We keep getting asked by mid-sized warehouses for something that takes over the dull pallet runs between goods-in, packing and dispatch. I want us to build a laser-guided low-lift pallet truck: it drives itself, and it has a tiller so anyone can take over by hand. Figure on 200 a year. It's a mid-priced product, so cost matters, but not at the expense of safety or uptime.

It has to carry 1,500 kg with the load centre 600 mm from the fork heels. Pallets are the standard 800 x 1,200 mm type, entered from the 800 mm end: openings 100 mm high, either side of a 145 mm middle block, 600 mm between the outer blocks. Lift them at least 90 mm clear of the floor. Customers want 1.4 m/s loaded on the level and have ramps of up to 5%, where it must also park safely. Floors are indoor concrete, with dips of up to 10 mm under a wheel. Aisles are tight, so keep it under 1,050 mm wide and let it turn within a 1.5 m radius. Doors leave 2.2 m of height. Some goods lifts and mezzanines limit us to 450 kg empty, battery included.

There will be no marks or wires in the floor, and stacked goods stand up to 1.6 m high around it. People walk there too, so it must meet ISO 3691-4, and the lift must not trap fingers. The halls have 48 V chargers. I'd like two hours of loaded driving per charge, automatic top-ups at a docking point, and a plug for when it's flat.

The designer's answer:

**What the pallet and the ramp ask**

The payload weighs 14.7 kN. With a 400 kg truck under it, 1,900 kg rolls. A 5% ramp pulls with 1,900 x 9.81 x 0.05 = 0.93 kN. Rolling resistance, assumed at 2%, adds 0.37 kN, so climbing takes 1.3 kN.

The pallet's openings fix the forks. Each is 180 mm wide, they measure 580 mm over both, and their tops lie at 85 mm when lowered. That leaves 10 mm beside each outer block and 15 mm above. A 120 mm stroke brings the tops to 205 mm and the pallet 105 mm off the floor.

**Rollers under the load, and a body that stays still**

A counterbalanced truck needs no rollers in its forks. With its counterweight 250 mm from an axle under the fork heels, however, it needs 1,500 x 600 / 250 = 3,600 kg. The mass limit rules that out, so load rollers run inside the forks.

The whole body could rise with the forks, as on many hand trucks. Then battery, post and laser would move at each lift. I let only a fork carriage rise, on parallel links behind a fixed body. The price is a moving gap. The carriage's back plate stays at least 34 mm from the rear wall, where a finger needs 25, and a bellows closes the opening above it.

**One cylinder lifts both ends**

A cylinder in each fork could push the rollers down directly. Each roller arm needs about 30 kN, which at 10 MPa means a 62 mm bore in a fork only 60 mm deep. One upright cylinder behind the heels does it instead. Payload and carriage need about 15.6 kN, or 7.9 MPa on its 50 mm bore. With friction I estimate 9.6 MPa. The pack is rated at 10 and relieved at 12. A check valve holds the load.

As the carriage rises, a welded crank pushes a rod along each fork, and the rod swings the roller arm down. Each bogie carries 14.7 x 878 / 1,028 / 2 = 6.3 kN of payload. Through levers of 145 and 33 mm that makes 28 kN, and 30 kN with the carriage's weight. The 28 mm rod is 655 mm between pins. As a plain bar it would buckle at about 145 kN; its thinner adjuster brings that to an estimated 80.

The rods' bronze bushes see 30,000 / (2 x 15 x 20) = 50 MPa at the crank and 25 at the arm, so they are greased. The pivots of crank, links, roller arms and bogies run dry on PTFE-lined bushes. A stud with a fine and a coarse thread in each rod levels its fork from below.

**A drive wheel that turns on the spot**

One steered wheel, 230 x 70 mm in polyurethane, drives the truck. On a wet ramp, a film of water could rob a plain tread of the friction that climbing needs, so 48 sipes cross it, 2 mm wide and 5 deep. They lie 15 mm apart, so the footprint, an estimated 20 mm long, always holds at least one. The wheel's motor lies above it. The 22.8:1 reduction takes two spur stages, because a single one with the same 17-tooth pinion would need a gear 775 mm across.

The 48 V motor gives 4.8 N m at 3,000 rpm. That makes 1.6 m/s and about 100 N m at the wheel, or 0.87 kN. Its 260 N m peak gives 2.26 kN. The level needs 0.37 kN continuously. The ramp's 1.3 kN lies above the continuous rating. How long motor and drive can climb before they overheat has yet to be worked out, and the buyer has yet to be asked how long the ramps are.

With an estimated 3.7 kN on the tyre, steering on the spot costs at most about 0.6 x 3.7 kN x 35 mm = 78 N m. A 200 W motor through 250:1 gives 135 N m and a quarter turn in 1.25 s. A crossed-roller ring carries the wheel unit. The tiller stands 107 mm ahead of the steering axis, so it steers by wire, with a two-channel angle sensor.

Drive wheel and bogies make three firm points. Two castors steady the body. If they were rigid, a dip could leave the drive tyre hanging. Each therefore sits on a spring that gives at 320 N and has 17 mm of travel.

**Seeing over goods and around feet**

The navigation laser stands on a post with its top at 1,910 mm, above the 1.6 m stacks. Two corner scanners look along the front and both flanks, a rubber edge guards the bumper, and a sensor under each fork tip looks ahead when the forks lead. That last view is narrow, so forks first the speed is held to 0.3 m/s. A safety controller drops brake, drive torque and main contactor together.

**Making 200 a year**

At this volume, presswork dies have little to spread their cost over. Frame, carriage and linkage are mostly laser-cut steel, bent where needed and MIG-welded. S355 serves the load path, in plates of 6 to 20 mm. The pivot eyes of frame, carriage and crank are reamed in line after welding, since heat moves them. The back plate is closed to a box by a bent channel, because ram and links bend it.

The lift's pins and the wheel shaft are turned from 42CrMo4, the drive gears hobbed and case-hardened. The gear case is milled from aluminium, with its shaft seats cut in one set-up. Cover and console are vacuum-formed from 3 mm ABS, which needs only one tool side. The tiller's shells and collar are injection-moulded for their thin walls and screw posts; those tools are dear at this volume. Its small caps and buttons are printed in nylon powder.

Motors, cylinder, pump, castors (without their springs), bearings, battery, drives and sensors are bought.

**Leads that turn with the wheel**

The wheel unit's leads rise through the slewing ring's bore and hang in a free loop to a clamp, so a quarter turn each way only bends them. Fork sensor leads run in a square tube along each inner leg. One hose joins pump and cylinder. The docking bars lie behind a contactor and a blocking diode, so they are dead away from the dock. The socket is wired straight behind the main fuse and can charge a flat truck.

**Assembly and service**

The frame is welded, reamed and coated first. Castors, scanners and pump follow, then the drive plate, with the wheel unit hung from below. The complete carriage is pinned to links and cylinder and shimmed sideways. Battery, electrics, post and tiller come next, and covers, bellows and bumper last. For service, six screws free the front cover, which draws off forward past the tiller. The battery lifts out under the lid.

**Check against the brief**

- Payload 1,500 kg at 600 mm: to be tested. The lift's estimated 9.6 MPa lies only 4% under the pack's rating, so its friction must be measured, and a larger bore fitted if it is higher; frame and forks have yet to be proof-loaded.
- Pallet fit: met, but with only 10 mm at each outer side, so docking must be accurate; whether the truck steers itself in that closely has to be tried.
- Lift clear of the floor: met, 105 mm where 90 are asked.
- Speed: met by the gearing, 1.6 m/s against 1.4; forks first only 0.3.
- 5% ramp: to be tested. The brake gives 11 x 22.8 / 0.115 = 2.2 kN against 0.93, but grip is the limit. With the forks downhill the tyre carries an estimated 3.1 kN, so parking needs a friction of 0.3 and climbing 0.42. A wet ramp may defeat it. To park there, the truck must set its pallet down, which leaves the tyre only 400 x 9.81 x 0.05 = 0.2 kN to hold. Before release, the siped tyre must also be shown to drive, stop and hold the loaded truck on a wet concrete ramp, and it may wear sooner than a plain one.
- Dips of 10 mm: met with the forks part raised and 17 mm of castor travel, missed with them lowered. Lowered forks run only 11 mm above the floor at the arm pivots, and a bogie that sinks by the full 10 mm lowers its fork's outer leg there by about 11.5, onto the floor, so the forks must be part raised over rough spots. Inside a pallet they have only 15 mm to rise in, and the lift switches sense just the ends of the stroke, so a switch for that height must be added.
- Width: met, 948 mm over the rubber edge, with 1,050 allowed.
- Turning radius: met, about 1.28 m of the 1.5 at worst, with the forks part raised.
- Height: met, 1,910 mm under 2.2 m doors, with the laser above the 1.6 m stacks.
- Mass: met, about 400 kg; the limit is 450.
- No trapped fingers: not met. The back plate keeps its 34 mm at both ends of the stroke, but the channel behind it passes the floor plate's edge with only 5 mm, about 200 mm in from the back plate's side. The lugs that hold the crank rise to about 14 mm under that floor plate, only some 70 mm in, and the forks come down to 11 mm above the floor. Before release, a guard must keep fingers out of both gaps behind the back plate. The plate swings 14 mm away from the body and back on each lift, and when raised it leaves 145 mm open below, so a guard that follows it without pinching has yet to be worked out. The safety controller must by then allow lowering, by hand too, only while flanks and the whole width beyond the tips are seen clear, which takes wider-looking sensors at the tips; how near goods may then stand has to be tried. The model still lacks the guard and the wider-looking sensors.
- 48 V charging, by dock and plug: to be tested. Both inlets are there, but the halls' chargers must suit a lithium iron phosphate battery.
- Two hours loaded: to be tested. 2.05 kWh at an estimated 0.85 kW gives 2.4 h.
- ISO 3691-4: not met while that guard and those sensors are missing; then to be tested on the finished truck.
- No marks or wires in the floor: to be tested. The laser needs none, but must find its way in the customers' halls.
- Taking over by hand: to be tested. Tiller and key switch are there.
- Uptime: not shown. The lives of tyre, rollers and gears have yet to be worked out.
- Cost: not costed.

design.py (build123d, millimetres) builds the pieces and their assembly, and ends with product, the parts list, where each made piece names the folder of its shop programs. Part 1 of 5:

FILE: design.py
"""Laser-guided low-lift pallet truck with tiller, 1,500 kg. The forks point to +y; the origin is on the floor under their heels."""

import math
from functools import cache

from build123d import *


# Threads: pitch and clearance hole
PITCH = {3: 0.5, 4: 0.7, 5: 0.8, 6: 1, 8: 1.25, 10: 1.5, 18: 2.5}
CLEAR = {3: 3.4, 4: 4.5, 5: 5.5, 6: 6.6, 8: 9, 10: 11}

# Body
HALF, BODY_TOP, BODY_FOOT, SKIRT_TOP = 382, 820, 80, 278
SHELL, BULKHEAD, PLATE, CHEEK, LID = 6, 10, 12, 15, 2  # stock thicknesses
EDGE_BREAK = 0.3
INNER, LID_Z = HALF - SHELL, BODY_TOP - LID
BULKHEAD_Y, SKIRT_JOINT, LID_REAR = -219, -328, -15
REAR_Y, REAR_WALL = -52, 3  # the wall stands 34 ahead of the carriage: ISO 13854 asks 25 for a finger
BAY_Y = BULKHEAD_Y + BULKHEAD
SIDE_EDGE = [(BULKHEAD_Y, 508), (-318, 464, 28), (SKIRT_JOINT, SKIRT_TOP)]
SKIRT_BOW = 2000
SKIRT_FRONT = [(HALF, -405, 65), (0, -443, SKIRT_BOW)]
BEAM_SLOT_Z, BEAM_SLOT_X = (96, 130), 210  # the corner scanners look through these
DECK_Z, DRIVE_WELL = 250, 144
DECK_TOP = DECK_Z + PLATE
TOWER_X, RIB_Y, RIB_TOP, SEAT_Z = 170, (REAR_Y, -120), 318, 798
SCANNER_LEAD, SCANNER_HOLE, RISER_AT = (-286, 126), 14, (358, -240)  # where the scanner leads come in and climb
LID_SCREW_Z, HANDLE_AT, HANDLE_SCREWS = 801, (245, -125), 146

# Sprung castors only steady the truck: each takes 320 N before it gives, and 560 N at 17 mm, so the payload bears on the drive wheel
CASTOR_AT, CASTOR_Z, CASTOR_BOLTS, CASTOR_WHEEL, CASTOR_TRAIL = (278, -300), 208, (105, 80), 100, 35
CASTOR_HINGE, CASTOR_SEAT, CASTOR_STOP, CASTOR_SWING = (-45, 95), (15, 118), 40, 12  # hinge and spring seat as (y, z) about the swivel axis
SPRING_OUTER, SPRING_WIRE, SPRING_COILS, SPRING_FREE, SPRING_FITTED = 38, 5, 5, 72, 60

# Bumper, scanners and charging contacts
BUMPER_PLAN = [(454, -197), (454, -440, 135), (0, -480, 3000)]
BUMPER, EDGE_WIDTH, EDGE_HEIGHT, EDGE_GRIP = 8, 28, 28, 8
LEDGE, LEDGE_BOLTS, LEDGE_Y, NOSE_LEDGE_X = (24, 96), 62, -274, 150  # one ledge on each side plate, and two behind the skirt's front
HOOD_Y, HOOD_TOP, HOOD_SIZE, SCANNER_SCREWS = -306, 162, (54, 76, 56), 36
CHARGE_AT, CHARGE_SIZE, BAR_SIZE, BAR_PITCH, BLOCK_SCREWS = (-230, 328), (140, 66, 28), (140, 18, 18), 36, (-60, -8, 60)
BAR_SCREWS, TERMINAL_X, TERMINAL, TERMINAL_LENGTH, TERMINAL_AIR, LUG = 116, 40, 14, 24, 6, 1.5
SOCKET_AT, SOCKET_SCREWS, SOCKET_DEPTH = (-190, 428), 50, 34  # its body lies behind the bulkhead, with 33 more for its leads to bend

# Cover and console: two vacuum-formed shells, drawn off their tools toward the front
COVER_WALL, COVER_DRAFT, COVER_GAP, COVE = 3, 2, 2, 5
COVER_REAR, COVER_FOOT, COVER_HALF = BULKHEAD_Y - COVER_GAP, SKIRT_TOP + COVER_GAP, 381
SHOULDER_Z, HUMP_Z, CONSOLE_Y, CONSOLE_Z, CONSOLE_SLOPE = 678, 699, -312, 816, 20
BAND, BAND_Z, RAMP, CROWN = 4, 312, 30, 25  # the raised band along the foot and sides
TAB, TAB_REACH = 5, 11
SEAM, SEAM_RISE, TILLER_SLOT = 1.5, 12, 117  # the console parts from the cover along the top of its step
RECESS_Y, RECESS_Z, RECESS_LEAN = -429, 628, 3  # the shallow panel under the hump
STOP_X, KEY_X, METER_X, CONSOLE_SCREW_X, CONTROLS_Y, PANEL_HOLE = 308, 92, 0, 256, -268, 22.3  # IEC 60947-5-1 holes; the reset button mirrors the key

# Forks and carriage: they enter the 100 mm openings of an EN 13698-1 pallet, with 10 to spare on each side
FORK_X, FORK_WIDTH, FORK_TOP, FORK_DEPTH, FORK_LENGTH, FORK_BEND = 200, 180, 85, 60, 1160, 10
TIP_Y, TIP_SLOPE, TIP_DEPTH, TIP_SCREWS = 985, 4, 38, [(15, 130), (-15, 130)]
BACK, BACK_HALF, BACK_TOP = CHEEK, 320, 630  # raised, the plate stops 42 under the lid
BELLOWS, PLEATS, BELLOWS_STRIP, BELLOWS_SCREWS = (600, 6), 14, (18, 2), (-280, 0, 280)  # width and depth of the pleats; height and thickness of the end strips
STIFFENER, STIFFENER_TOP, RAM_LUG_FOOT = (2 * (FORK_X + SHELL) - FORK_WIDTH, 32), 535, 440  # its legs stand in line with the forks' inner ones
CONDUIT, CONDUIT_Y, CONDUIT_Z = 8, (40, 930), 65  # takes a tip sensor's lead along the inner leg
LIFT = 120

# Lift linkage, as (y, z) with the forks down
PIN, SPRING_PIN, SET_SCREW, RUN, PRESS = 20, 5, (8, 16), 0.05, 0.03  # RUN comes off a running shaft, PRESS goes on a pressed one
BUSH_PRESS, SEAT, JOURNAL = 0.04, 0.02, 0.01  # bushes are r6; a bearing's seat is N7, its journal k5
LINK_BUSH = (PIN, 23, 15, 30, 1.5)  # ISO 3547: bore, seat, seated length, flange and its thickness
EYE_BUSH, CROSSHEAD_BUSH, NIPPLE = 15, 30, 6  # lengths of the rods' ISO 4379 bushes, which have the same seat; a DIN 71412 nipple greases each pair
BUSH, BUSH_FLANGE, BOSS, BOSS_LENGTH = LINK_BUSH[1], LINK_BUSH[4], 40, 32
END_PLAY, SIDE_PLAY, SHIM = 0.5, 1.5, (PIN, 28, 1)  # play to each side between machined pieces and between weldments; shims locate each link at one pivot, and it floats at the others
CIRCLIP = (19, 1.3, 1.2, 2.6)  # DIN 471: the groove's diameter and width, the ring's thickness and breadth
CLIP_PLAY, CLIP_END = 0.2, 4  # how far a groove, and the pin's end, lie beyond the outer plate
CHEEK_X = BOSS_LENGTH / 2 + BUSH_FLANGE + SIDE_PLAY
LUG_X = CHEEK_X + CHEEK + BUSH_FLANGE + SIDE_PLAY
FRAME_PIVOT, HEEL_PIVOT, LINK_RISE = (-163, 148), (-40, 88), 482
LINK_ROOT, LINK_END = ((y, z + LINK_RISE) for y, z in (FRAME_PIVOT, HEEL_PIVOT))
RAM_FOOT, RAM_HEAD, RAM_BORE, RAM_ROD = (-92, 290), (-92, 565), 50, 40
TORQUE_TUBE, TUBE_FROM_PIVOT = 42, 62
ROLLER, ROLLER_WIDTH, ROLLER_PITCH, ROLLER_WASHER, ROCKER, ROCKER_X, SPIGOT = 78, 80, 90, (PIN, 28, 2), 12, 41, 24
WELD_RECESS = 4  # a trunnion's spigot ends so far inside its plate, and its 3 mm fillet stays under the face that the rollers run by
ARM_PIVOT, ARM_EYE, BOGIE, ARM_BRIDGE, BRIDGE = (605, 29), 18, (750, ROLLER / 2), (650, 36), 20
LEVER, ARM_LEAD, CRANK_LEAD = 33, 10, -8  # both levers, and how many degrees they stand off square: the forks stay level within 0.6, and the rods clear the pivots by 5
ARM_X = ROCKER_X + ROCKER + BUSH_FLANGE + END_PLAY
FORK_BOSS, FORK_BOSS_PIN, ARM_SHIM = 10, -150, (PIN, 28, 2)  # the plate inside each fork leg, and the slant of its spring pin
ROD_D, ROD_NECK, ROD_END, ROD_BAR_WIDTH, EYE_REACH = 28, 20, 30, 35, 58
ROD_THREAD, FINE_PITCH, EYE_THREAD, BAR_THREAD, LOCK_NUT = 18, 1.5, 30, 36, (27, 9)  # the eye has the fine thread and the bar the coarse one; a nut across its flats, and high
ADJUSTER_HEX, ADJUSTER_IN, ADJUSTER_FREE = (24, 14), (24, 28), (8, 13)  # across its flats, and long; how far its studs are screwed in, and stand free of their nuts
LINK_LENGTH, ARM_LENGTH = math.dist(FRAME_PIVOT, HEEL_PIVOT), math.dist(ARM_PIVOT, BOGIE)
LINK_ANGLE = math.degrees(math.atan2(HEEL_PIVOT[1] - FRAME_PIVOT[1], HEEL_PIVOT[0] - FRAME_PIVOT[0]))
ARM_ANGLE = math.degrees(math.atan2(BOGIE[1] - ARM_PIVOT[1], BOGIE[0] - ARM_PIVOT[0]))

# Wheel unit: x runs along the axle from the middle of the tyre
STEER_Y, WHEEL, TYRE_WIDTH, RIM, TYRE_PRESS = -278, 230, 70, 160, 0.1  # the tyre's band comes 0.2 under its nominal bore, so it grips by 0.3
SIPES = (48, 2, 5)  # how many cross the tread, their width and depth: at 15 apart, one always lies in the footprint
FIRST, FINAL, STEERING = (1.5, 20, 106), (2, 17, 73), (2.5, 20, 100)  # module, pinion, wheel
BACKLASH = 0.1
AXLE_Z = WHEEL / 2
LAY_Z = AXLE_Z + FINAL[0] * (FINAL[1] + FINAL[2]) / 2
MOTOR_Z = LAY_Z + FIRST[0] * (FIRST[1] + FIRST[2]) / 2
CASE_X, CASE_DEPTH, CASE_FLOOR, CASE_HALF, CASE_TOP, GASKET = 38, 54, 15, 91, 392, 0.5
CASE_FACE, CASE_FOOT = CASE_X + CASE_DEPTH, AXLE_Z - 90
CASE_SCREWS = [(way * y, z) for y, z in ((32, 37), (70, 68), (82, 155), (74, 268), (32, 330)) for way in (1, -1)]
CASE_DOWELS, OIL_PLUGS, CASE_BOLTS = [(55, 300), (-55, 300)], [(0, 150), (0, 44)], [(way * y, x) for y, x in ((76, 51), (50, 79)) for way in (1, -1)]
DOWEL_SLOT, END_CAP, CAP_LEAD = (6, 7), (28, 4), 0.5  # the lid's second dowel hole, across and long; the sealing cap behind the layshaft, across and wide, and its lead-in
NOSE_PILOT, NOSE_BOLTS, WHEEL_BOLTS, MOTOR_PILOT, MOTOR_BOLTS = 62, 86, 68, 110, 145
O_CORD, O_GROOVE, O_RINGS = 2, (3, 1.5), [(AXLE_Z, NOSE_PILOT + 4), (MOTOR_Z, MOTOR_PILOT + 4)]  # under both flanges: height and bore
FINAL_X, FIRST_X, FIRST_WIDTH = (55, 75), 76, 14
MOTOR_LENGTH, BRAKE_LENGTH, BRAKE_BOLTS, BRAKE_HUB, ENCODER_BOLTS = 122, 30, 88, (27, 18), 52  # the hub: across its flats, and long
STEER_GEAR, STEER_HUB, RING, RING_INNER_BOLTS, RING_OUTER_BOLTS = 20, 3, (90, 150, 210, 25), 112, 187  # RING: bore, parting, outside, width
STEER_FOOT = (210, 3)  # the gear stands on it, so the case's corners pass 3 under the pinion
STEER_SHAFT, SHAFT_THREAD, PINION_HUB, PINION_WASHER = 30, 12.5, (28, 9), (24, 5)  # the gearmotor's shaft is 14 h7, with a DIN 332 M5 centre
STEER_Z = CASE_TOP + STEER_FOOT[1]
RING_Z = STEER_Z + STEER_GEAR + STEER_HUB
RING_TOP, RING_PILOT = RING_Z + RING[3], 3
DRIVE_Z = RING_TOP - RING_PILOT
DRIVE_TOP = DRIVE_Z + CHEEK
STEER_RANGE, STEER_STOP, STEER_STOP_RADIUS, STEER_STOP_ANGLE, PINION_ANGLE, GEARBOX_BOLTS, GEARBOX_PILOT = 90, 16, 114, 100, -36, 70, 50
PEDESTAL, PEDESTAL_BOLTS = 20, (36, 0, -36)

# Post, screen and head
POST, POST_WALL, POST_Y, POST_TOP = (60, 40), 3, -170, 1797
POST_FRONT = POST_Y - POST[1] / 2
FOOT_SIZE, FOOT_Y, FOOT_BOLTS, FOOT = (216, 142), -137, (170, 96), 10
SCREEN, SCREEN_Z, SCREEN_WINDOW, SCREEN_SHEET, VESA = (308, 200, 50), 1390, (238, 154), 1.5, 75
SCREEN_POST_SCREWS, SCREEN_SIDE_SCREWS, ANTENNA_X = (30, 130), 130, 28
HEAD_PLAN = [(92, 45), (92, -136), (66, -162)]  # about the post
TRAY, HEAD_HEIGHT, PILLARS, LIDAR_Y, LIDAR_SCREWS, GUSSET_BOLTS = 5, 56, (144, 130, (0, -50)), -15, (36, 48), [(8, -20), (-5, -33)]
GUSSET, GUSSET_SHIM = 3, (6, 12, 1)  # the channel clears the post by a shim on each side
LAMP_Z, LAMP_REACH, LAMP_WIDTH = 20, 36, 62

# Tiller: its arm is drawn upright about the hinge, its head from HEAD_FOOT up
TILLER_Y, HINGE_Z, TILLER_LEAN, TILLER_TILT, TILLER_TURN = -385, 773, 6, 60, 90  # tilted so far, the grips pass over the console at full lock
SHELF_Z, SHELF_WIDTH, SHELF_BOLTS = 690, 124, (150, 60, (0, 625))
HOUSING, HOUSING_FLANGE, HOUSING_BOLTS, SENSOR_BOLTS = 66, (96, 16), 80, 56.5
DRAG_RING, DRAG_SEAT, WAVE_STRIP, WAVES = (52, 61, 2), 4, 0.6, 4  # 200 N on an acetal ring: 1.4 N m keep the tiller where it was left
COLLAR_BACK = (55, 14, 54, 5)  # half width; thickness and height of its upstand; radius of its top edges
SPINDLE_HEAD, SPINDLE_TOP, YOKE_BASE, YOKE_BOLTS, YOKE_CHEEK, YOKE_X = 64, 720, 8, 44, 20, 7.5
ARM_TUBE, ARM_FROM, ARM_TO, HEAD_FOOT, BARREL, EAR = (60, 50), 44, 271, 183, 84, 8
HINGE_PIN, YOKE_RIM = 16, BARREL / 2 - 2
YOKE_BUSH = (HINGE_PIN, 19, 13, 25, 2)  # bore, seat, seated length, flange and its thickness
TILT_STOP_RADIUS, TILT_STOP_ANGLE, GAS_FOOT, GAS_HEAD = 28, -30, (-16, -16), (3, 150)
TILT_NOTCH, TILT_GAP, SWITCH_SCREWS = (20, 8), 1.5, (14, 32)  # the notches across and deep; the gap is set by feeler, against 3.2 of assured reach; the screws above a switch's face
GUARD, GUARD_GAP, GUARD_END, GUARD_SCREWS = 2.5, 1.5, 166, [(16, 66), (-16, 66)]
GRIP, GRIP_WALL, DRAFT, THROTTLE_Z, BELLY_Z, BELLY_TRAVEL = 32, 3, 2, 226, 254, 3
CORNER, ROOT, SHUT_OFF = GRIP_WALL / 2, 1, 4  # inside radii of the mouldings, between walls and under bosses; degrees of lean where cavity and core meet
GRIP_PATH = [(20, 186), (105, 186, 90), (172, 160, 36), (158, 90, 120), (132, 34, 44), (20, 20)]
HEAD_ROWS = [(0, 35, -30, 30), (33, 37, -36, 34), (93, 35, -40, 37), (168, 33, -42, 40), (223, 32, -41, 41), (250, 32, -37, 39)]  # z, half width, front, rear
ARM_SCREWS, MODULE_SCREWS = (14, 76), (108, 213)

# Electrics and hydraulics
PANEL_X, PANEL_Z, PANEL_SIZE, PANEL, PANEL_BOLTS = 288, 470, (146, 384), 5, (124, 364)
TRACTION_DRIVE, STEERING_DRIVE, COMPUTER = (-85, 126, 160, 58), (100, 126, 100, 42), (96, 126, 124, 62)  # height on the panel, width, height, depth
BOARD_Z, BOARD_SIZE, BOARD_HOLES, BOARD, RAIL_Z, RAIL_SCREWS = -30, (120, 76), (110, 66), 1.6, -122, 116
BOARD_PLUGS = {"computer": (-43, 28), "angle": (-29, 28), "tiller": (-10, 28), "left light": (7, 28), "right light": (16, 28), "pilot": (26, 28), "coils": (41, 28),
               "safety": (-34, -28), "supply": (26, -28), "bars": (44, -28)}
CONTACTOR_X, CONTACTOR_Z, CONTACTOR_SCREWS, FUSE_AT, FUSE_SCREWS, HORN_AT, HORN_SCREWS = (110, 170, 230), 715, 62, (-215, 705), 70, (-120, 715), 56
DIODE_AT, DIODE_SCREWS, DIODE_STUDS, SENSE_FUSES, SENSE_SCREWS = (187, 616), 80, 40, [(128, 625), (-186, 615)], 38
BATTERY_AT, BATTERY_SIZE, BATTERY_PINS, BATTERY_BOLTS = (-289, -130), (156, 150, 470), [(40, 55), (-40, -55)], [(-355, 690), (-355, 340)]
PACK_AT, PACK_Z, PACK_BOLTS = (265, -140), 430, [(-190, 430), (-148, 430)]
LIFT_SWITCHES, SWITCH_GAP = [(-76, 280), (-52, 280)], 2  # up and down
CLAMP_AT, CLAMP_SCREWS, CLAMP_RISE = (188, 497), 40, 13


# ---------------------------------------------------------------- drawing aids
def polar(radius, degrees, centre=(0, 0)):
    return centre[0] + radius * math.cos(math.radians(degrees)), centre[1] + radius * math.sin(math.radians(degrees))


def ring_of(count, diameter, start=0):
    return [polar(diameter / 2, start + 360 * k / count) for k in range(count)]


def grid(across, along, centre=(0, 0)):
    return [(centre[0] + i * across / 2, centre[1] + j * along / 2) for i in (1, -1) for j in (1, -1)]


def both(half):
    """The corners of a right half, followed by their mirror images."""
    return [*half, *((-p[0], *p[1:]) for p in reversed(half) if p[0])]


def track(corners, closed=False):
    """Lines through corners (x, y) or (x, y, radius), rounded where a radius is given."""
    spots, edges, ends = [Vector(*p[:2]) for p in corners], [], []
    for k, corner in enumerate(corners):
        here = spots[k]
        if len(corner) < 3 or not corner[2]:
            ends.append((here, None, here))
            continue
        back, on = (spots[k - 1] - here).normalized(), (spots[(k + 1) % len(spots)] - here).normalized()
        half = math.acos(back.dot(on)) / 2
        reach = corner[2] / math.tan(half)
        ends.append((here + back * reach, here + (back + on).normalized() * (corner[2] / math.sin(half) - corner[2]), here + on * reach))
    for k, (start, middle, end) in enumerate(ends):
        if middle is not None:
            edges.append(Edge.make_three_point_arc(start, middle, end))
        following = ends[(k + 1) % len(ends)][0]
        if (closed or k < len(ends) - 1) and (following - end).length > 1e-6:
            edges.append(Edge.make_line(end, following))
    return Wire(edges)


def turning(corners):
    """1 if the corners run anticlockwise, else -1."""
    return math.copysign(1, sum(a[0] * b[1] - a[1] * b[0] for a, b in zip(corners, [*corners[1:], corners[0]])))


def outline(corners):
    return Face(track(corners if turning(corners) > 0 else corners[::-1], closed=True))


def inset(corners, by):
    """The same outline, that much further in."""
    way, moved = turning(corners), []
    for k, corner in enumerate(corners):
        before, here, after = (Vector(*p[:2]) for p in (corners[k - 1], corner, corners[(k + 1) % len(corners)]))
        a, b = (here - before).normalized(), (after - here).normalized()
        left = Vector(-a.Y - b.Y, a.X + b.X) * (way * by / (1 + a.dot(b)))
        radius = corner[2] - by * math.copysign(1, way * a.cross(b).Z) if len(corner) > 2 and corner[2] else 0
        moved.append((here.X + left.X, here.Y + left.Y, radius))
    return moved


def lobes(*circles):
    """A link's outline: circles (x, y, radius), anticlockwise, joined by their outer tangents."""
    ways = [math.degrees(math.atan2(b[1] - a[1], b[0] - a[0]) - math.acos((a[2] - b[2]) / math.dist(a[:2], b[:2]))) for a, b in zip(circles, [*circles[1:], circles[0]])]
    edges = []
    for k, (x, y, r) in enumerate(circles):
        start, sweep, following = ways[k - 1], (ways[k] - ways[k - 1]) % 360, circles[(k + 1) % len(circles)]
        edges.append(Edge.make_three_point_arc(*(polar(r, start + sweep * f, (x, y)) for f in (0, 0.5, 1))))
        edges.append(Edge.make_line(polar(r, ways[k], (x, y)), polar(following[2], ways[k], following)))
    return Face(Wire(edges))


def holes(diameter, *centres):
    """Round holes in the open sketch."""
    with Locations(*centres):
        Circle(diameter / 2, mode=Mode.SUBTRACT)


def windows(width, height, radius, *centres):
    """Rounded windows in the open sketch."""
    with Locations(*centres):
        RectangleRounded(width, height, radius, mode=Mode.SUBTRACT)


def rod(diameter, start, way, length, mode=Mode.ADD):
    """A cylinder in the open part, from start along way."""
    with Locations(Plane(start, z_dir=way)):
        Cylinder(diameter / 2, length, align=(Align.CENTER, Align.CENTER, Align.MIN), mode=mode)


def bore(diameter, start, way, depth):
    rod(diameter, start, way, depth, Mode.SUBTRACT)


def drilled(diameter, start, way, depth):
    """A blind hole with the drill's point."""
    point = diameter / 2 / math.tan(math.radians(59))
    add(Plane(start, z_dir=way) * Solid.revolve(Plane.XZ * outline([(0, 0), (diameter / 2, 0), (diameter / 2, depth), (0, depth + point)]), 360, Axis.Z), mode=Mode.SUBTRACT)


def tapped(size, start, way, depth):
    """A blind thread, over a tap drill that goes three pitches deeper."""
    drilled(size - PITCH[size], start, way, depth + 3 * PITCH[size])
    bore(size, start, way, depth)


def sunk(size, start, way, depth):
    """A clearance hole, countersunk for ISO 10642."""
    bore(CLEAR[size], start, way, depth)
    with Locations(Plane(start, z_dir=way)):
        Cone(1.12 * size, 0, 1.12 * size, align=(Align.CENTER, Align.CENTER, Align.MIN), mode=Mode.SUBTRACT)


def peg(diameter, start, way, length, draft=1):
    """A moulded post, or a mould's pin: it widens from start."""
    return Solid.make_cone(diameter / 2, diameter / 2 + length * math.tan(math.radians(draft)), length, Plane(start, z_dir=way))


def well(room, hole, start, way, length):
    """The room for a screw's head, over a floor one wall thick with the screw's hole."""
    return peg(hole, start, way, GRIP_WALL) + peg(room, Vector(start) + Vector(way) * GRIP_WALL, way, length - GRIP_WALL)


def block(x, y, z, radius=0, mode=Mode.ADD):
    """A box in the open part between the given limits, its upright edges rounded."""
    extrude(Pos(0, 0, z[0]) * outline([(x[0], y[0], radius), (x[1], y[0], radius), (x[1], y[1], radius), (x[0], y[1], radius)]), z[1] - z[0], dir=(0, 0, 1), mode=mode)


def turn(*profile, mode=Mode.ADD):
    """Revolves (diameter, z) or (diameter, z, radius) corners about Z, in the open part."""
    revolve(Plane.XZ * outline([(p[0] / 2, *p[1:]) for p in profile]), Axis.Z, mode=mode)


def flange(a, b, t, height, radius=None, angle=90, shape=None):
    """Bends the edge a-b of a sheet (z = 0 to t, metal on the edge's left) up, to that outside height; shape: the leg's own outline (along the edge, up from the bend)."""
    radius, along = radius or t, Vector(*b) - Vector(*a)

    frame = Plane(Vector(*a), x_dir=along, z_dir=(0, 0, 1))
    axis = Axis(Vector(*a, t + radius), -along)
    revolve(frame * Plane.XZ * outline([(0, 0), (along.length, 0), (along.length, t), (0, t)]), axis, angle)
    leg = height - t - radius
    face = Plane(Vector(*a), x_dir=along, z_dir=(0, 0, 1)) * mirror_y(outline(shape or [(0, 0), (along.length, 0), (along.length, leg), (0, leg)]))
    add(Solid.extrude(face, Vector(0, 0, t)).rotate(axis, angle))


def mirror_y(face):
    return face.mirror(Plane.XZ)


def side(x):
    """Stands a plate drawn in the truck's (y, z) from x toward +x."""
    return Plane.YZ.offset(x).location


def across(y):
    """Stands a plate drawn in the truck's (x, z) from y toward -y."""
    return Plane.XZ.offset(-y).location


def aim(at, way, x=None):
    """A place at a point, with the piece's z along way."""
    return Plane(at, x_dir=x, z_dir=way).location


def u_section(width, depth, t, radius):
    """A bent channel: the outside of its web on y = 0, its legs toward +y."""
    return outline(both([(width / 2 - t, t, radius), (width / 2 - t, depth), (width / 2, depth), (width / 2, 0, radius + t)]))


def teeth(module, count):
    """A spur gear's outline, 20 degrees, with a tooth on +x."""
    pitch = module * count / 2
    base, tip, root = pitch * math.cos(math.radians(20)), pitch + module, pitch - 1.25 * module
    involute = lambda r: math.sqrt(max(r * r / base / base - 1, 0)) - math.acos(min(base / r, 1))
    half = lambda r: math.degrees((math.pi * module / 2 - BACKLASH) / 2 / pitch + involute(pitch) - involute(r))
    blend = min(0.42 * module, 0.45 * root * math.radians(360 / count - 2 * half(max(base, root + 0.42 * module))))
    foot = max(base, root + blend)
    flank = [(root, half(foot) + math.degrees(blend / root)), (root + 0.3 * blend, half(foot) + math.degrees(0.3 * blend / root)), *((r, half(r)) for r in (foot, (foot + tip) / 2, tip))]
    edges = []
    for k in range(count):
        at = 360 * k / count
        up, down = [polar(r, at - a) for r, a in flank], [polar(r, at + a) for r, a in flank[::-1]]
        edges += [Edge.make_three_point_arc(*up[:3]), Edge.make_three_point_arc(*up[2:]), Edge.make_line(up[4], down[0]), Edge.make_three_point_arc(*down[:3]), Edge.make_three_point_arc(*down[2:])]
        edges.append(Edge.make_line(down[4], polar(root, at + 360 / count - flank[0][1])))
    return Face(Wire(edges))


KEYS = {14: (5, 5, 3), 20: (6, 6, 3.5), 25: (8, 7, 4)}  # DIN 6885: width, height, depth in the shaft


def keyway_top(shaft):
    return shaft / 2 + KEYS[shaft][1] - KEYS[shaft][2] + 0.3


def keyway(shaft):
    half = (KEYS[shaft][0] + RUN) / 2
    block((0, keyway_top(shaft)), (-half, half), (-200, 200), mode=Mode.SUBTRACT)


def key_shape(shaft, start, length):
    return Plane.YZ.offset(shaft / 2 - KEYS[shaft][2]) * (Pos(0, start + length / 2) * stadium(KEYS[shaft][0], length))


def stadium(width, length):
    """A slot's outline along y."""
    return lobes((0, (width - length) / 2, width / 2), (0, (length - width) / 2, width / 2))


def key_seat(shaft, start, length):
    extrude(key_shape(shaft, start, length), 10, dir=(1, 0, 0), mode=Mode.SUBTRACT)


def hexagon(across_flats, z, height, mode=Mode.ADD):
    extrude(Pos(0, 0, z) * outline(ring_of(6, across_flats / math.cos(math.pi / 6))), height, dir=(0, 0, 1), mode=mode)


def tube(outer, inner, length, lead=0.5):
    """A plain sleeve with its four edges broken, in the open part."""
    turn((inner + 2 * lead, 0), (outer - 2 * lead, 0), (outer, lead), (outer, length - lead), (outer - 2 * lead, length), (inner + 2 * lead, length), (inner, length - lead), (inner, lead))


def pin(diameter, length, lead=1):
    turn((0, 0), (diameter - 2 * lead, 0), (diameter, lead), (diameter, length - lead), (diameter - 2 * lead, length), (0, length))


# ---------------------------------------------------------------- standard parts
CAP_HEAD = {3: 5.5, 4: 7, 5: 8.5, 6: 10, 8: 13, 10: 16}
BUTTON_HEAD = {3: 5.7, 4: 7.6, 5: 9.5, 6: 10.5, 8: 14, 10: 17.5}
NUTS = {5: (5, 8, 4.7), 6: (6, 10, 5.2)}  # ISO 4032
WASHERS = {5: (5.3, 10, 1), 6: (6.4, 12, 1.6), 8: (8.4, 16, 1.6)}  # ISO 7089
WIDE_WASHER = (4.3, 12, 1)  # ISO 7093
CLINCH = {4: (5.4, 7.9)}  # hole, body
RIVET_NUTS = {5: (7, 12), 6: (9, 14)}  # hole, length
BEARINGS = {"6003": (17, 22.8, 35, 10), "6005": (25, 32, 47, 12), "6204": (20, 28.6, 47, 14)}


@cache
def make_screw(name):
    norm, size = name.split()
    d, length = (float(v) for v in size.lstrip("M").split("x"))
    tip = min(0.12 * d, 0.6)
    if norm == "ISO4762":
        head = [(d, 0), (CAP_HEAD[d], 0), (CAP_HEAD[d], 0.9 * d), (0.9 * CAP_HEAD[d], d), (0, d)]
    elif norm == "ISO7380":
        head = [(d, 0), (BUTTON_HEAD[d], 0), (BUTTON_HEAD[d], 0.08 * d), (0.85 * BUTTON_HEAD[d], 0.4 * d, 0.6 * d), (0.8 * d, 0.55 * d), (0, 0.55 * d)]
    elif norm == "ISO10642":
        head = [(d, -0.62 * d), (2.24 * d, 0), (0, 0)]
    elif norm == "ISO4026":
        head = [(d, 0), (0, 0)]
    else:
        head = [(d, 0), (1.9 * d, 0), (1.9 * d, 0.45 * d), (1.3 * d, 0.83 * d), (0, 0.83 * d)]
    with BuildPart() as screw:
        turn((0, -length), (d - 2 * tip, -length), (d, tip - length), *head)
        hexagon({"ISO4762": 0.8, "ISO4026": 0.5}.get(norm, 0.6) * d, head[-1][1] - 0.45 * d, d, Mode.SUBTRACT)
    return screw.part


@cache
def make_nut(d, flats, height):
    with BuildPart() as nut:
        hexagon(flats, 0, height)
        bore(d, (0, 0, 0), (0, 0, 1), height)
    return nut.part


@cache
def make_clinch_nut(size):
    hole, body = CLINCH[size]
    with BuildPart() as nut:
        turn((size, -0.9), (hole, -0.9), (hole, 0), (body, 0), (body, 2), (size, 2))
    return nut.part


@cache
def make_rivet_nut(size):
    """As set in a 3 mm wall, flush with z = 0."""
    hole, length = RIVET_NUTS[size]
    with BuildPart() as nut:
        turn((size + 0.4, 0), (hole, 0), (hole, -3), (hole + 2.4, -3), (hole + 2.4, -4.5), (hole, -4.5), (hole, -length), (size, -length), (size, -size), (size + 0.4, -size))
    return nut.part


@cache
def make_ring(inner, outer, width):
    with BuildPart() as ring:
        turn((inner, 0), (outer, 0), (outer, width), (inner, width))
    return ring.part


def make_inner_ring(size):
    bore_d, parting, _, width = BEARINGS[size]
    return make_ring(bore_d, parting, width)


def make_outer_ring(size):
    _, parting, outer, width = BEARINGS[size]
    return make_ring(parting + 0.1, outer, width)


@cache
def make_dowel(diameter, length):
    with BuildPart() as dowel:
        pin(diameter, length, 0.1 * diameter)
    return dowel.part


@cache
def make_bush(inner, outer, length, rim, t):
    """Flanged, with the flange below z = 0."""
    with BuildPart() as bush:
        turn((inner, -t), (rim, -t), (rim, 0), (outer + BUSH_PRESS, 0), (outer + BUSH_PRESS, length - 0.5), (outer - 1, length), (inner, length))
    return bush.part


@cache
def make_plain_bush(length):
    with BuildPart() as bush:
        tube(BUSH + BUSH_PRESS, PIN, length, 0.3)
    return bush.part


@cache
def make_nipple():
    with BuildPart() as nipple:
        turn((2, -5.5), (NIPPLE, -5.5), (NIPPLE, 0), (4.6, 0), (4.6, 5), (6.5, 7), (4, 9.5), (2, 9.5))
        hexagon(7, 0, 3)
        bore(2, (0, 0, 0), (0, 0, 1), 3)
    return nipple.part


@cache
def make_circlip():
    groove, _, t, breadth = CIRCLIP
    eyes = [polar(groove / 2 + 2.1, way * 16) for way in (1, -1)]
    with BuildPart() as clip:
        with BuildSketch():
            Circle(groove / 2 + breadth)
            with Locations(*eyes):
                Circle(1.9)
            holes(groove, (0, 0))
            holes(1.7, *eyes)
            Rectangle(PIN, 2.4, align=(Align.MIN, Align.CENTER), mode=Mode.SUBTRACT)
        extrude(amount=t)
    return clip.part


@cache
def make_tube_plug(outer, inner):
    with BuildPart() as plug:
        turn((0, -1.5), (outer, -1.5, 1), (outer, 0), (inner + 0.1, 0), (inner + 0.1, 11), (inner - 1, 12), (0, 12))
    return plug.part


@cache
def make_grommet(hole, wall, inner):
    """The wall lies from z = 0 up."""
    lip = hole + 2.5
    with BuildPart() as grommet:
        turn((inner, -2), (hole, -2), (lip, -1), (lip, 0), (hole, 0), (hole, wall), (lip, wall), (lip, wall + 1), (hole, wall + 2), (inner, wall + 2))
    return grommet.part


@cache
def make_o_ring(inner, cord):
    with BuildPart() as ring:
        Torus((inner + cord) / 2, cord / 2)
    return ring.part


@cache
def make_key(shaft, start, length):
    with BuildPart() as key:
        extrude(key_shape(shaft, start, length), KEYS[shaft][1], dir=(1, 0, 0))
    return key.part


# ---------------------------------------------------------------- frame
SKIRT_PLAN = both([(HALF, REAR_Y + SHELL), *SKIRT_FRONT])
BOW_CENTRE = (0, SKIRT_FRONT[1][1] + SKIRT_BOW * math.hypot(1, (SKIRT_FRONT[0][1] - SKIRT_FRONT[1][1]) / HALF))
SIDE_OUTLINE = [(0, BODY_FOOT, 4), (0, BODY_TOP, 8), (BULKHEAD_Y, BODY_TOP), *SIDE_EDGE, (SKIRT_JOINT, BODY_FOOT)]
BATTERY_DOWELS = [(BATTERY_AT[0] + x, BATTERY_AT[1] + y) for x, y in BATTERY_PINS]
DECK_LEADS = [RISER_AT, (130, -76)]
CASTOR_HOLES = grid(*CASTOR_BOLTS, CASTOR_AT)
PEDESTAL_HOLES = both([(TOWER_X, y) for y in PEDESTAL_BOLTS])
LID_SCREWS = both([(INNER - TAB_REACH, LID_SCREW_Z)])
BELLOWS_TOP, BELLOWS_FOOT = ([(x, z) for x in BELLOWS_SCREWS] for z in (LID_SCREW_Z, BACK_TOP - BELLOWS_STRIP[0] / 2))
PANEL_HOLES = [spot for x in (PANEL_X, -PANEL_X) for spot in grid(*PANEL_BOLTS, (x, PANEL_Z))]
CONTACTOR_HOLES = [(x, CONTACTOR_Z + way * CONTACTOR_SCREWS / 2) for x in CONTACTOR_X for way in (1, -1)]
FUSE_HOLES = [(FUSE_AT[0] + way * FUSE_SCREWS / 2, FUSE_AT[1]) for way in (1, -1)]
HORN_HOLES = [(HORN_AT[0], HORN_AT[1] + way * HORN_SCREWS / 2) for way in (1, -1)]
SOCKET_HOLES = [(SOCKET_AT[0] + way * SOCKET_SCREWS / 2, SOCKET_AT[1]) for way in (1, -1)]
CLAMP_HOLES = [(CLAMP_AT[0], CLAMP_AT[1] + way * CLAMP_SCREWS / 2) for way in (1, -1)]
DIODE_HOLES = [(DIODE_AT[0], DIODE_AT[1] + way * DIODE_SCREWS / 2) for way in (1, -1)]
SENSE_HOLES = [(x, z + way * SENSE_SCREWS / 2) for x, z in SENSE_FUSES for way in (1, -1)]
SWITCHGEAR_HOLES = CONTACTOR_HOLES + FUSE_HOLES + HORN_HOLES + CLAMP_HOLES + DIODE_HOLES + SENSE_HOLES
LEDGE_HOLES = [(LEDGE[0] / 2, way * LEDGE_BOLTS / 2) for way in (1, -1)]
TERMINALS = [(-way * TERMINAL_X, way * BAR_PITCH / 2) for way in (1, -1)]  # plus ahead of the bulkhead, minus behind it


@cache
def make_side_plate(right):
    with BuildPart() as plate:
        with BuildSketch():
            add(outline(SIDE_OUTLINE))
            holes(SCANNER_HOLE, SCANNER_LEAD)
            if right:
                holes(5, *((CHARGE_AT[0] + y, CHARGE_AT[1]) for y in BLOCK_SCREWS))
                holes(TERMINAL + 2 * TERMINAL_AIR, *((CHARGE_AT[0] + y, CHARGE_AT[1] + z) for y, z in TERMINALS))
                holes(30.5, SOCKET_AT)
                holes(4, *SOCKET_HOLES)
        extrude(amount=SHELL)
    return plate.part


@cache
def make_skirt():
    radial = -90 + math.degrees(math.asin(BEAM_SLOT_X / SKIRT_BOW))
    slot = [polar(SKIRT_BOW + 40, radial, BOW_CENTRE), (HALF + 20, -470), (HALF + 20, SKIRT_JOINT - 12), (HALF - 40, SKIRT_JOINT - 12), polar(SKIRT_BOW - 40, radial, BOW_CENTRE)]
    with BuildPart() as skirt:
        with BuildSketch():
            add(outline(SKIRT_PLAN))
            add(outline(inset(SKIRT_PLAN, SHELL)), mode=Mode.SUBTRACT)
        extrude(amount=SKIRT_TOP - BODY_FOOT)
        split(bisect_by=Plane.XZ.offset(-SKIRT_JOINT), keep=Keep.TOP)
        for way in (1, -1):
            extrude(Pos(0, 0, BEAM_SLOT_Z[0] - BODY_FOOT) * outline([(way * x, y) for x, y in slot]), BEAM_SLOT_Z[1] - BEAM_SLOT_Z[0], dir=(0, 0, 1), mode=Mode.SUBTRACT)
    return skirt.part


@cache
def make_deck():
    # Carries battery, towers and pedestals; the wheel unit swings in its well
    with BuildPart() as deck:
        with BuildSketch():
            add(outline(inset(SKIRT_PLAN, SHELL)))
            holes(2 * DRIVE_WELL, (0, STEER_Y))
            windows(160, 120, 5, (0, STEER_Y - DRIVE_WELL))
            holes(8, *BATTERY_DOWELS)
            holes(18, *both(DECK_LEADS))
        extrude(amount=PLATE)
    return deck.part


@cache
def make_castor_plate():
    # One in each front corner, inside the skirt
    with BuildPart() as plate:
        with BuildSketch():
            add(outline(inset(SKIRT_PLAN, SHELL)))
            add(outline([(205, -222, 15), (420, -222), (420, -480), (205, -480)]), mode=Mode.INTERSECT)
            holes(10, *CASTOR_HOLES)
            holes(14, RISER_AT)
        extrude(amount=PLATE)
    return plate.part


@cache
def make_bulkhead():
    # Parts the drive bay from battery and hydraulics; its notch keeps the weld off the socket's screw
    notch = [(INNER, SOCKET_AT[1] - 28), (INNER - 18, SOCKET_AT[1] - 28, 6), (INNER - 18, SOCKET_AT[1] + 28, 6), (INNER, SOCKET_AT[1] + 28)]
    with BuildPart() as bulkhead:
        with BuildSketch():
            add(outline([(INNER, DECK_TOP), *notch, (INNER, LID_Z), (-INNER, LID_Z), (-INNER, DECK_TOP), (-150, DECK_TOP), (-150, 560, 30), (150, 560, 30), (150, DECK_TOP)]))
            holes(6, *PANEL_HOLES)
            holes(10, *grid(*SHELF_BOLTS))
            holes(5, *SWITCHGEAR_HOLES)
            windows(70, 76, 14, (315, 725), (-315, 725))  # cable ways
            windows(90, 50, 14, (0, 735))
        extrude(amount=BULKHEAD)
    return bulkhead.part


@cache
def make_rear_wall():
    # Closes both bays behind, either side of the lift
    with BuildPart() as wall:
        with BuildSketch():
            add(outline(both([(230, 770, 10), (230, DECK_Z), (INNER, DECK_Z), (INNER, LID_Z)])))
            holes(CLEAR[8], *BATTERY_BOLTS)
        extrude(amount=REAR_WALL)
    return wall.part


@cache
def make_tower():
    # Carries an upper link and the post
    with BuildPart() as tower:
        with BuildSketch():
            add(outline([(BAY_Y, DECK_TOP), (REAR_Y, DECK_TOP), (REAR_Y, RIB_TOP + 8), (-125, 400, 40), (-125, 730, 30), (-70, SEAT_Z - 8), (-70, SEAT_Z + PLATE), (BAY_Y, SEAT_Z + PLATE)]))
            holes(BOSS + 0.2, LINK_ROOT)
            holes(CLEAR[10], *PACK_BOLTS)
            holes(44, (-168, 745))  # cable way
            holes(30, RAM_FOOT)  # lets the reamer through to the foot lugs
        extrude(amount=PLATE)
    return tower.part


@cache
def make_hanger():
    # Carries the crank under the deck
    y, z = FRAME_PIVOT
    with BuildPart() as hanger:
        with BuildSketch():
            add(outline([(y - 50, DECK_Z), (y - 30, z - 30, 28), (y + 30, z - 30, 28), (y + 30, DECK_Z)]))
            holes(BOSS + 0.2, FRAME_PIVOT)
        extrude(amount=PLATE)
    return hanger.part


@cache
def make_pivot_boss():
    with BuildPart() as boss:
        tube(BOSS, BUSH, BOSS_LENGTH)
    return boss.part


@cache
def make_rib():
    # Two of them take the cylinder's force to the towers
    half = TOWER_X - PLATE / 2
    with BuildPart() as rib:
        with BuildSketch():
            add(outline(both([(half, DECK_TOP), (half, RIB_TOP)])))
            holes(12, *LIFT_SWITCHES)  # used in the rear rib
            holes(13, *both([(CHEEK_X + CHEEK / 2, RAM_FOOT[1])]))  # for the foot lugs' set screws
        extrude(amount=PLATE)
    return rib.part


def set_screw_hole(centre, way):
    """From a lug's eye out to its front or rear edge; the screw keeps the pin from turning in the lug."""
    bore(SET_SCREW[0], (*centre, CHEEK / 2), (way, 0, 0), 30)


@cache
def make_foot_lug():
    # The cylinder's foot is pinned between two
    rear, front = RIB_Y[0] - PLATE, RIB_Y[1]
    with BuildPart() as lug:
        block((front, rear), (DECK_TOP, RIB_TOP), (0, CHEEK))
        bore(PIN, (*RAM_FOOT, 0), (0, 0, 1), CHEEK)
        set_screw_hole(RAM_FOOT, 1)
    return lug.part


@cache
def make_post_seat():
    # Bridges the towers under the lid
    half = TOWER_X - PLATE / 2
    with BuildPart() as seat:
        with BuildSketch():
            add(outline(both([(half, BAY_Y), (half, -70)])))
            holes(10, *grid(*FOOT_BOLTS, (0, FOOT_Y)))
            windows(48, 30, 8, (0, POST_Y))
        extrude(amount=PLATE)
    return seat.part


@cache
def make_pedestal(top=DRIVE_Z):
    # Two of them hold the drive plate, in line with the towers
    with BuildPart() as pedestal:
        extrude(outline([(BULKHEAD_Y, DECK_TOP), (BULKHEAD_Y, top), (STEER_Y - 54, top), (STEER_Y - 80, DECK_TOP)]), PEDESTAL, dir=(0, 0, 1))
        for y in PEDESTAL_BOLTS:
            tapped(10, (STEER_Y + y, top, PEDESTAL / 2), (0, -1, 0), 24)
    return pedestal.part


@cache
def make_bumper_ledge():
    # The bumper is bolted under it
    with BuildPart() as ledge:
        with BuildSketch():
            add(outline([(0, -LEDGE[1] / 2), (LEDGE[0], -LEDGE[1] / 2, 6), (LEDGE[0], LEDGE[1] / 2, 6), (0, LEDGE[1] / 2)]))
            holes(8, *LEDGE_HOLES)
        extrude(amount=BUMPER)
    return ledge.part


def ledge_places():
    """In plan, with x away from the wall: outside the side plates, then inside the skirt's bow."""
    slant, chord = math.degrees(math.asin(NOSE_LEDGE_X / SKIRT_BOW)), math.sqrt((SKIRT_BOW - SHELL) ** 2 - (LEDGE[1] / 2) ** 2)
    return [Pos(HALF, LEDGE_Y), Pos(-HALF, LEDGE_Y) * Rot(0, 0, 180), *(Pos(*polar(chord, way * slant - 90, BOW_CENTRE)) * Rot(0, 0, way * slant + 90) for way in (1, -1))]


BUMPER_BOLTS = [tuple((place * Pos(*spot)).position)[:2] for place in ledge_places() for spot in LEDGE_HOLES]


@cache
def make_cover_tab():
    # Takes a screw of the cover or the lid
    with BuildPart() as tab:
        with BuildSketch():
            add(outline([(-TAB_REACH, -14), (7.5, -14, 5), (7.5, 14, 5), (-TAB_REACH, 14)]))
            holes(5, (0, 0))
        extrude(amount=TAB)
    return tab.part


@cache
def make_console_tab():
    """Drawn with the console's seat on z = 0 and the bulkhead toward +y."""
    t, slope = 3, math.radians(CONSOLE_SLOPE)
    reach = (BULKHEAD_Y - CONTROLS_Y - (COVER_WALL + 2 * t) * math.sin(slope) - 2 * t) / math.cos(slope)
    with BuildPart() as tab:
        with BuildSketch():
            add(outline([(-24, reach), (-24, -11, 5), (24, -11, 5), (24, reach)]))
            holes(CLINCH[4][0], (0, 0))
        extrude(amount=t)
        flange((24, reach), (-24, reach), t, 32, angle=90 + CONSOLE_SLOPE)
    return tab.part


@cache
def make_scanner_hood():
    """Drawn upside down, its open side on x = 0."""
    (out, long, high), t = HOOD_SIZE, LID
    x, y, leg = out - 2 * t - 1, long / 2 - 2 * t - 1, high - 2 * t
    arch = [(0, 0), (x, 0), (x, leg), (x - 7, leg), (x - 7, 14, 4), (7, 14, 4), (7, leg), (0, leg)]
    with BuildPart() as hood:
        with BuildSketch():
            add(outline([(0, -y - 1), (x, -y - 1), (x, -y), (x + 1, -y), (x + 1, y), (x, y), (x, y + 1), (0, y + 1)]))
            holes(CLEAR[4], (x / 2, SCANNER_SCREWS / 2), (x / 2, -SCANNER_SCREWS / 2))
        extrude(amount=t)
        flange((x + 1, -y), (x + 1, y), t, high)
        flange((0, -y - 1), (x, -y - 1), t, high, shape=arch)
        flange((x, y + 1), (0, y + 1), t, high, shape=arch)
    return hood.part


SCANNER_X = (HOOD_SIZE[0] - 2 * LID - 1) / 2


@cache
def make_scanner():
    """Hangs from z = 0; its optics stand ahead of the hood, toward -y, and scan from the window at their foot, 5 under the hood's edge. Its blind quarter faces the truck, so it sees across the front and along its flank to the fork tips."""
    with BuildPart() as scanner:
        block((-15, 15), (-30, 24), (-50, 0), 3)
        block((-12, 12), (-50, -30), (-50, -20))
        rod(44, (0, -62, -52), (0, 0, 1), 34)
        rod(36, (0, -62, -18), (0, 0, 1), 3)
        rod(40, (0, -62, -66), (0, 0, 1), 14)  # window
        for way in (1, -1):
            bore(4, (0, way * SCANNER_SCREWS / 2, 0), (0, 0, -1), 10)
    return scanner.part


@cache
def make_bumper():
    half, rear = BUMPER_PLAN[0]
    with BuildPart() as bumper:
        with BuildSketch():
            add(outline(both(BUMPER_PLAN)))
            add(outline(inset(both([(HALF, -100), *SKIRT_FRONT]), SHELL + 1)), mode=Mode.SUBTRACT)
            for place in ledge_places()[2:]:  # two tongues reach under the skirt
                add(place * outline([(-SHELL, -LEDGE[1] / 2 - 24), (LEDGE[0], -LEDGE[1] / 2, 12), (LEDGE[0], LEDGE[1] / 2, 12), (-SHELL, LEDGE[1] / 2 + 24)]))
            holes(CLEAR[8], *BUMPER_BOLTS)
            for way in (1, -1):
                windows(34, 48, 4, (way * (half - 31), rear - 40), (way * (half - 31), rear - 102))
                add(outline([(way * x, y, 4) for x, y in ((half - 52, -337), (half - 17, -337), (half - 32, -374), (half - 62, -404), (half - 66, -385))]), mode=Mode.SUBTRACT)
        extrude(amount=BUMPER)
    return bumper.part


EDGE_OUT = EDGE_WIDTH - EDGE_GRIP
EDGE_SECTION = [(-EDGE_GRIP, BUMPER / 2), (0, BUMPER / 2), (0, -BUMPER / 2), (-EDGE_GRIP, -BUMPER / 2),
                (-EDGE_GRIP, -EDGE_HEIGHT / 2, 4), (EDGE_OUT, -EDGE_HEIGHT / 2, 13), (EDGE_OUT, EDGE_HEIGHT / 2, 13), (-EDGE_GRIP, EDGE_HEIGHT / 2, 4)]


def mitre_cut(x, y, way, keep):
    """Cuts the open part back to 45 degrees at a rear corner of the bumper; keep: 1 for the flank's side of the corner, -1 for the rear's."""
    corners = [(x + way * EDGE_WIDTH * i, y + EDGE_WIDTH * j) for i, j in ((-1, -1), (1, 1), (-keep, keep))]
    extrude(outline(corners), EDGE_HEIGHT, both=True, mode=Mode.SUBTRACT)


@cache
def make_safety_edge():
    half, rear = BUMPER_PLAN[0]
    with BuildPart() as edge:
        sweep(Plane((half, rear + EDGE_OUT, 0), x_dir=(1, 0, 0), z_dir=(0, -1, 0)) * outline(EDGE_SECTION), track(both([(half, rear + EDGE_OUT), *BUMPER_PLAN[1:]])))
        for way in (1, -1):
            mitre_cut(way * half, rear, way, 1)
    return edge.part

@cache
def make_edge_return():
    """About a rear corner of the bumper: it carries the safety edge round to the side plate, so the corner is guarded when the forks lead."""
    with BuildPart() as edge:
        extrude(Plane.YZ.offset(EDGE_OUT) * outline(EDGE_SECTION), BUMPER_PLAN[0][0] + EDGE_OUT - HALF - 2, dir=(-1, 0, 0))
        mitre_cut(0, 0, 1, -1)
    return edge.part


@cache
def make_castor_top():
    # A sprung plate castor, in four bodies
    with BuildPart() as top:
        with BuildSketch():
            RectangleRounded(CASTOR_BOLTS[0] + 30, CASTOR_BOLTS[1] + 30, 10)
            holes(CLEAR[10], *grid(*CASTOR_BOLTS))
        extrude(amount=-6)
        turn((0, -6), (78, -6), (78, -16), (24, -16), (24, -21), (34, -21), (34, -25), (0, -25))
    return top.part


@cache
def make_castor_fork():
    """Drawn with the floor on z = 0; the ends of its curved slots stop the arm."""
    (y, z), crown = CASTOR_HINGE, CASTOR_SEAT[1] + SPRING_FITTED
    race = [(0, -25.05), (34.1, -25.05), (34.1, -20.95), (24.1, -20.95), (24.1, -16.05), (78, -16.05)]
    with BuildPart() as fork:
        turn(*((d, CASTOR_Z + down) for d, down in race), (78, crown), (0, crown))
        with BuildSketch(Plane.YZ.offset(26.2), Plane.YZ.offset(-32.2)):
            add(outline([(-20, crown), (y - 14, z + 12, 10), (y - 14, z - 14, 10), (10, z - 14, 8), (20, crown)]))
            SlotArc(Edge.make_three_point_arc(*(polar(CASTOR_STOP, a, CASTOR_HINGE) for a in (0.28, CASTOR_SWING / 2, CASTOR_SWING - 0.28))), 8.4, mode=Mode.SUBTRACT)
        extrude(amount=6)
        rod(12, (-35, y, z), (1, 0, 0), 70)
        rod(24, (0, CASTOR_SEAT[0] - 1, crown), (0, 0, -1), 4)
    return fork.part


@cache
def make_castor_arm():
    (y, z), axle = CASTOR_SEAT, (CASTOR_TRAIL, CASTOR_WHEEL / 2)
    with BuildPart() as arm:
        block((-26, 26), (y - 20, y + 20), (z - 6, z))
        for way in (1, -1):
            extrude(Plane.YZ.offset(way * 21) * lobes((*CASTOR_HINGE, 12), (*axle, 14), (y + 12, z - 8, 6)), 5, dir=(way, 0, 0))
            rod(8, (way * 26, *polar(CASTOR_STOP, 0, CASTOR_HINGE)), (way, 0, 0), 7)
        rod(15, (-29, *axle), (1, 0, 0), 58)
        rod(24, (0, y, z), (0, 0, 1), 4)
        bore(12.1, (-30, *CASTOR_HINGE), (1, 0, 0), 60)
    return arm.part


@cache
def make_castor_wheel():
    with BuildPart() as wheel:
        turn((15.1, -20.8), (30, -20.8), (30, -17), (74, -17), (78, -20), (CASTOR_WHEEL, -20, 6), (CASTOR_WHEEL, 20, 6), (78, 20), (74, 17), (30, 17), (30, 20.8), (15.1, 20.8))
    return wheel.part


@cache
def make_lid():
    """Drawn upside down, turned over about y."""
    half, rear, notch = INNER - 2, LID_REAR - 2 * LID, FOOT_Y + FOOT_SIZE[1] / 2 + 3
    with BuildPart() as lid:
        with BuildSketch():
            add(outline(both([(FOOT_SIZE[0] / 2 + 3, notch, 6), (FOOT_SIZE[0] / 2 + 3, BULKHEAD_Y + 1, 2), (half, BULKHEAD_Y + 1, 4), (half, rear)])))
            for x in (HANDLE_AT[0], -HANDLE_AT[0]):
                windows(131, 37, 8, (x, HANDLE_AT[1]))
                holes(CLINCH[4][0], (x + HANDLE_SCREWS / 2, HANDLE_AT[1]), (x - HANDLE_SCREWS / 2, HANDLE_AT[1]))
        extrude(amount=LID)
        flange((half, rear), (-half, rear), LID, 28)
        for x, z in LID_SCREWS:
            bore(CLEAR[5], (x, rear, BODY_TOP - z), (0, 1, 0), 10)
        for x, z in BELLOWS_TOP:
            bore(CLINCH[4][0], (x, rear, BODY_TOP - z), (0, 1, 0), 10)
    return lid.part


@cache
def make_lid_handle():
    with BuildPart() as handle:
        block((-80, 80), (-24, 24), (0, 3), 10)
        block((-65, 65), (-18, 18), (-16, 0), 8)
        block((-62, 62), (-15, 15), (-14, 3), 6, Mode.SUBTRACT)
        for way in (1, -1):
            bore(CLEAR[4], (way * HANDLE_SCREWS / 2, 0, 0), (0, 0, 1), 3)
    return handle.part


# ---------------------------------------------------------------- carriage and lift linkage
CRANK_PIN = polar(LEVER, LINK_ANGLE - 90 + CRANK_LEAD, HEEL_PIVOT)
ARM_PIN = polar(LEVER, ARM_ANGLE + 90 + ARM_LEAD, ARM_PIVOT)
TUBE_AT = polar(TUBE_FROM_PIVOT, LINK_ANGLE, FRAME_PIVOT)
ROD_LENGTH = math.dist(CRANK_PIN, ARM_PIN)
ROD_WAY = (Vector(0, *ARM_PIN) - Vector(0, *CRANK_PIN)).normalized()
FORK_INNER = FORK_WIDTH / 2 - SHELL
FORK_BOSS_X = FORK_INNER - FORK_BOSS
CONDUIT_X, HEEL_LEAD = FORK_X - FORK_INNER + CONDUIT / 2, (FORK_X - FORK_INNER + 12, CONDUIT_Z)
STUDS = [inside + LOCK_NUT[1] + free for inside, free in zip(ADJUSTER_IN, ADJUSTER_FREE)]
ADJUSTER, ADJUSTER_AT = sum(STUDS) + ADJUSTER_HEX[1], EYE_REACH - ADJUSTER_IN[0]  # its length, and where it starts from the crank pin
BAR_AT = ADJUSTER_AT + ADJUSTER - ADJUSTER_IN[1]
ROD_BAR = ROD_LENGTH - ROD_END / 2 - BAR_AT
NIPPLE_SEAT = ROD_BAR_WIDTH - ROD_END / 2  # from a pin's axis
CROSSHEAD = 2 * (ARM_X - 2 * SIDE_PLAY)  # it floats by what crank and fork stray together
STIFFENER_Y = -BACK - STIFFENER[1]
SWITCH_REACH = STIFFENER_Y - SWITCH_GAP - REAR_Y + PLATE


def arm_swing(lift):
    """How far a roller arm has swung down at that lift."""
    return ARM_ANGLE + math.degrees(math.asin((lift + ARM_PIVOT[1] - BOGIE[1]) / ARM_LENGTH))


def cross_hole(centre, degrees, t=CHEEK):
    """For a spring pin across a plate's eye; it goes through, so that a punch drives the pin out."""
    bore(SPRING_PIN, (*polar(26, degrees, centre), t / 2), (*polar(-1, degrees), 0), 52)


@cache
def make_back_plate():
    # Joins the forks behind the body
    foot, arch, half = FORK_TOP - FORK_DEPTH, FORK_TOP - SHELL + 1, LUG_X - 1
    with BuildPart() as plate:
        with BuildSketch():
            add(outline(both([(FORK_X - half, foot), (FORK_X - half, arch, 3), (FORK_X + half, arch, 3), (FORK_X + half, foot), (BACK_HALF, foot, 8), (BACK_HALF, BACK_TOP, 20)])))
            holes(12, *both([HEEL_LEAD]))
            holes(4, *BELLOWS_FOOT)
        extrude(amount=BACK)
    return plate.part


@cache
def make_bellows():
    # Spans from lid to back plate and keeps hands out of the links; it folds to 42 with the forks up
    (width, depth), (strip, t), cloth = BELLOWS, BELLOWS_STRIP, 0.8
    top, foot = LID_SCREW_Z - strip / 2, BACK_TOP + 1
    folds = [(t - cloth - depth * (k % 2), foot + (top - foot) * k / (2 * PLEATS - 1)) for k in range(2 * PLEATS - 1)]
    front = [(0, BACK_TOP - strip), (0, BACK_TOP), *folds, (LID_REAR + t - cloth, top), (LID_REAR, top), (LID_REAR, top + strip)]
    rear = [(t, BACK_TOP - strip), *((y + cloth, z) for y, z in folds), (LID_REAR + t, top), (LID_REAR + t, top + strip)]
    with BuildPart() as bellows:
        extrude(Plane.YZ * outline(rear + front[::-1]), width / 2, both=True)
        for x, z in BELLOWS_TOP + BELLOWS_FOOT:
            bore(CLEAR[4], (x, LID_REAR, z), (0, 1, 0), t - LID_REAR)
    return bellows.part


@cache
def make_back_stiffener():
    # Closes the back plate to a box, which carries the 2.8 kN m of ram and links down to the forks
    foot, (up, down) = FORK_TOP - FORK_DEPTH, LIFT_SWITCHES
    with BuildPart() as channel:
        extrude(Pos(0, 0, foot) * u_section(*STIFFENER, SHELL, SHELL + 2), STIFFENER_TOP - foot, dir=(0, 0, 1))
        for x in (CHEEK_X, -CHEEK_X - CHEEK):
            block((x - 0.1, x + CHEEK + 0.1), (0, SHELL), (RAM_LUG_FOOT, STIFFENER_TOP), mode=Mode.SUBTRACT)
        for x, z in (up, (down[0], down[1] - LIFT)):  # each frees a lift switch at the other's end of the stroke
            bore(24, (x, 0, z), (0, 1, 0), SHELL)
    return channel.part


@cache
def make_fork():
    foot, (y, z) = FORK_TOP - FORK_DEPTH, ARM_PIVOT
    profile = [(0, FORK_TOP), (0, foot), (y - 50, foot, 40), (y - 16, z - ARM_EYE, 20), (y + 16, z - ARM_EYE, 20), (y + 50, foot, 40), (TIP_Y - 60, foot, 60), (TIP_Y, foot + 10), (TIP_Y, FORK_TOP)]
    with BuildPart() as fork:
        extrude(Plane((0, 0, FORK_TOP), x_dir=(1, 0, 0), z_dir=(0, 1, 0)) * u_section(FORK_WIDTH, FORK_TOP, SHELL, FORK_BEND), TIP_Y, dir=(0, 1, 0))
        extrude(Plane.YZ * outline(profile), FORK_WIDTH, both=True, mode=Mode.INTERSECT)
        block((-53, 53), (BOGIE[0] - 94, BOGIE[0] + 90), (FORK_TOP - 10, FORK_TOP), 12, Mode.SUBTRACT)
        block((-46, 46), (y - 26, y + 4), (FORK_TOP - 10, FORK_TOP), 8, Mode.SUBTRACT)
        bore(PIN, (-FORK_WIDTH / 2, y, z), (1, 0, 0), FORK_WIDTH)
    return fork.part


@cache
def make_fork_tip():
    """Drawn level, its top on z = 0; the legs are cut back to meet the fork's."""
    length, bend = FORK_LENGTH - TIP_Y, SHELL + FORK_BEND
    flat, mitre = FORK_WIDTH / 2 - bend, (TIP_DEPTH - bend) * math.tan(math.radians(TIP_SLOPE))
    with BuildPart() as tip:
        extrude(Plane((0, 0, 0), x_dir=(1, 0, 0), z_dir=(0, 1, 0)) * u_section(FORK_WIDTH, TIP_DEPTH, SHELL, FORK_BEND), length - 22, dir=(0, 1, 0))
        extrude(Plane.YZ * outline([(0, 0), (0, -bend), (mitre, -TIP_DEPTH), (length - 22, -TIP_DEPTH, 12), (length - 22, 0)]), FORK_WIDTH, both=True, mode=Mode.INTERSECT)
        extrude(outline(both([(flat, length - 22), (flat, length, 21)])), SHELL, dir=(0, 0, -1))
        for x, y in TIP_SCREWS:
            sunk(4, (x, y, 0), (0, 0, -1), SHELL)
    return tip.part


@cache
def make_conduit():
    with BuildPart() as conduit:
        box_tube((CONDUIT, CONDUIT), 1, *CONDUIT_Y)
    return conduit.part
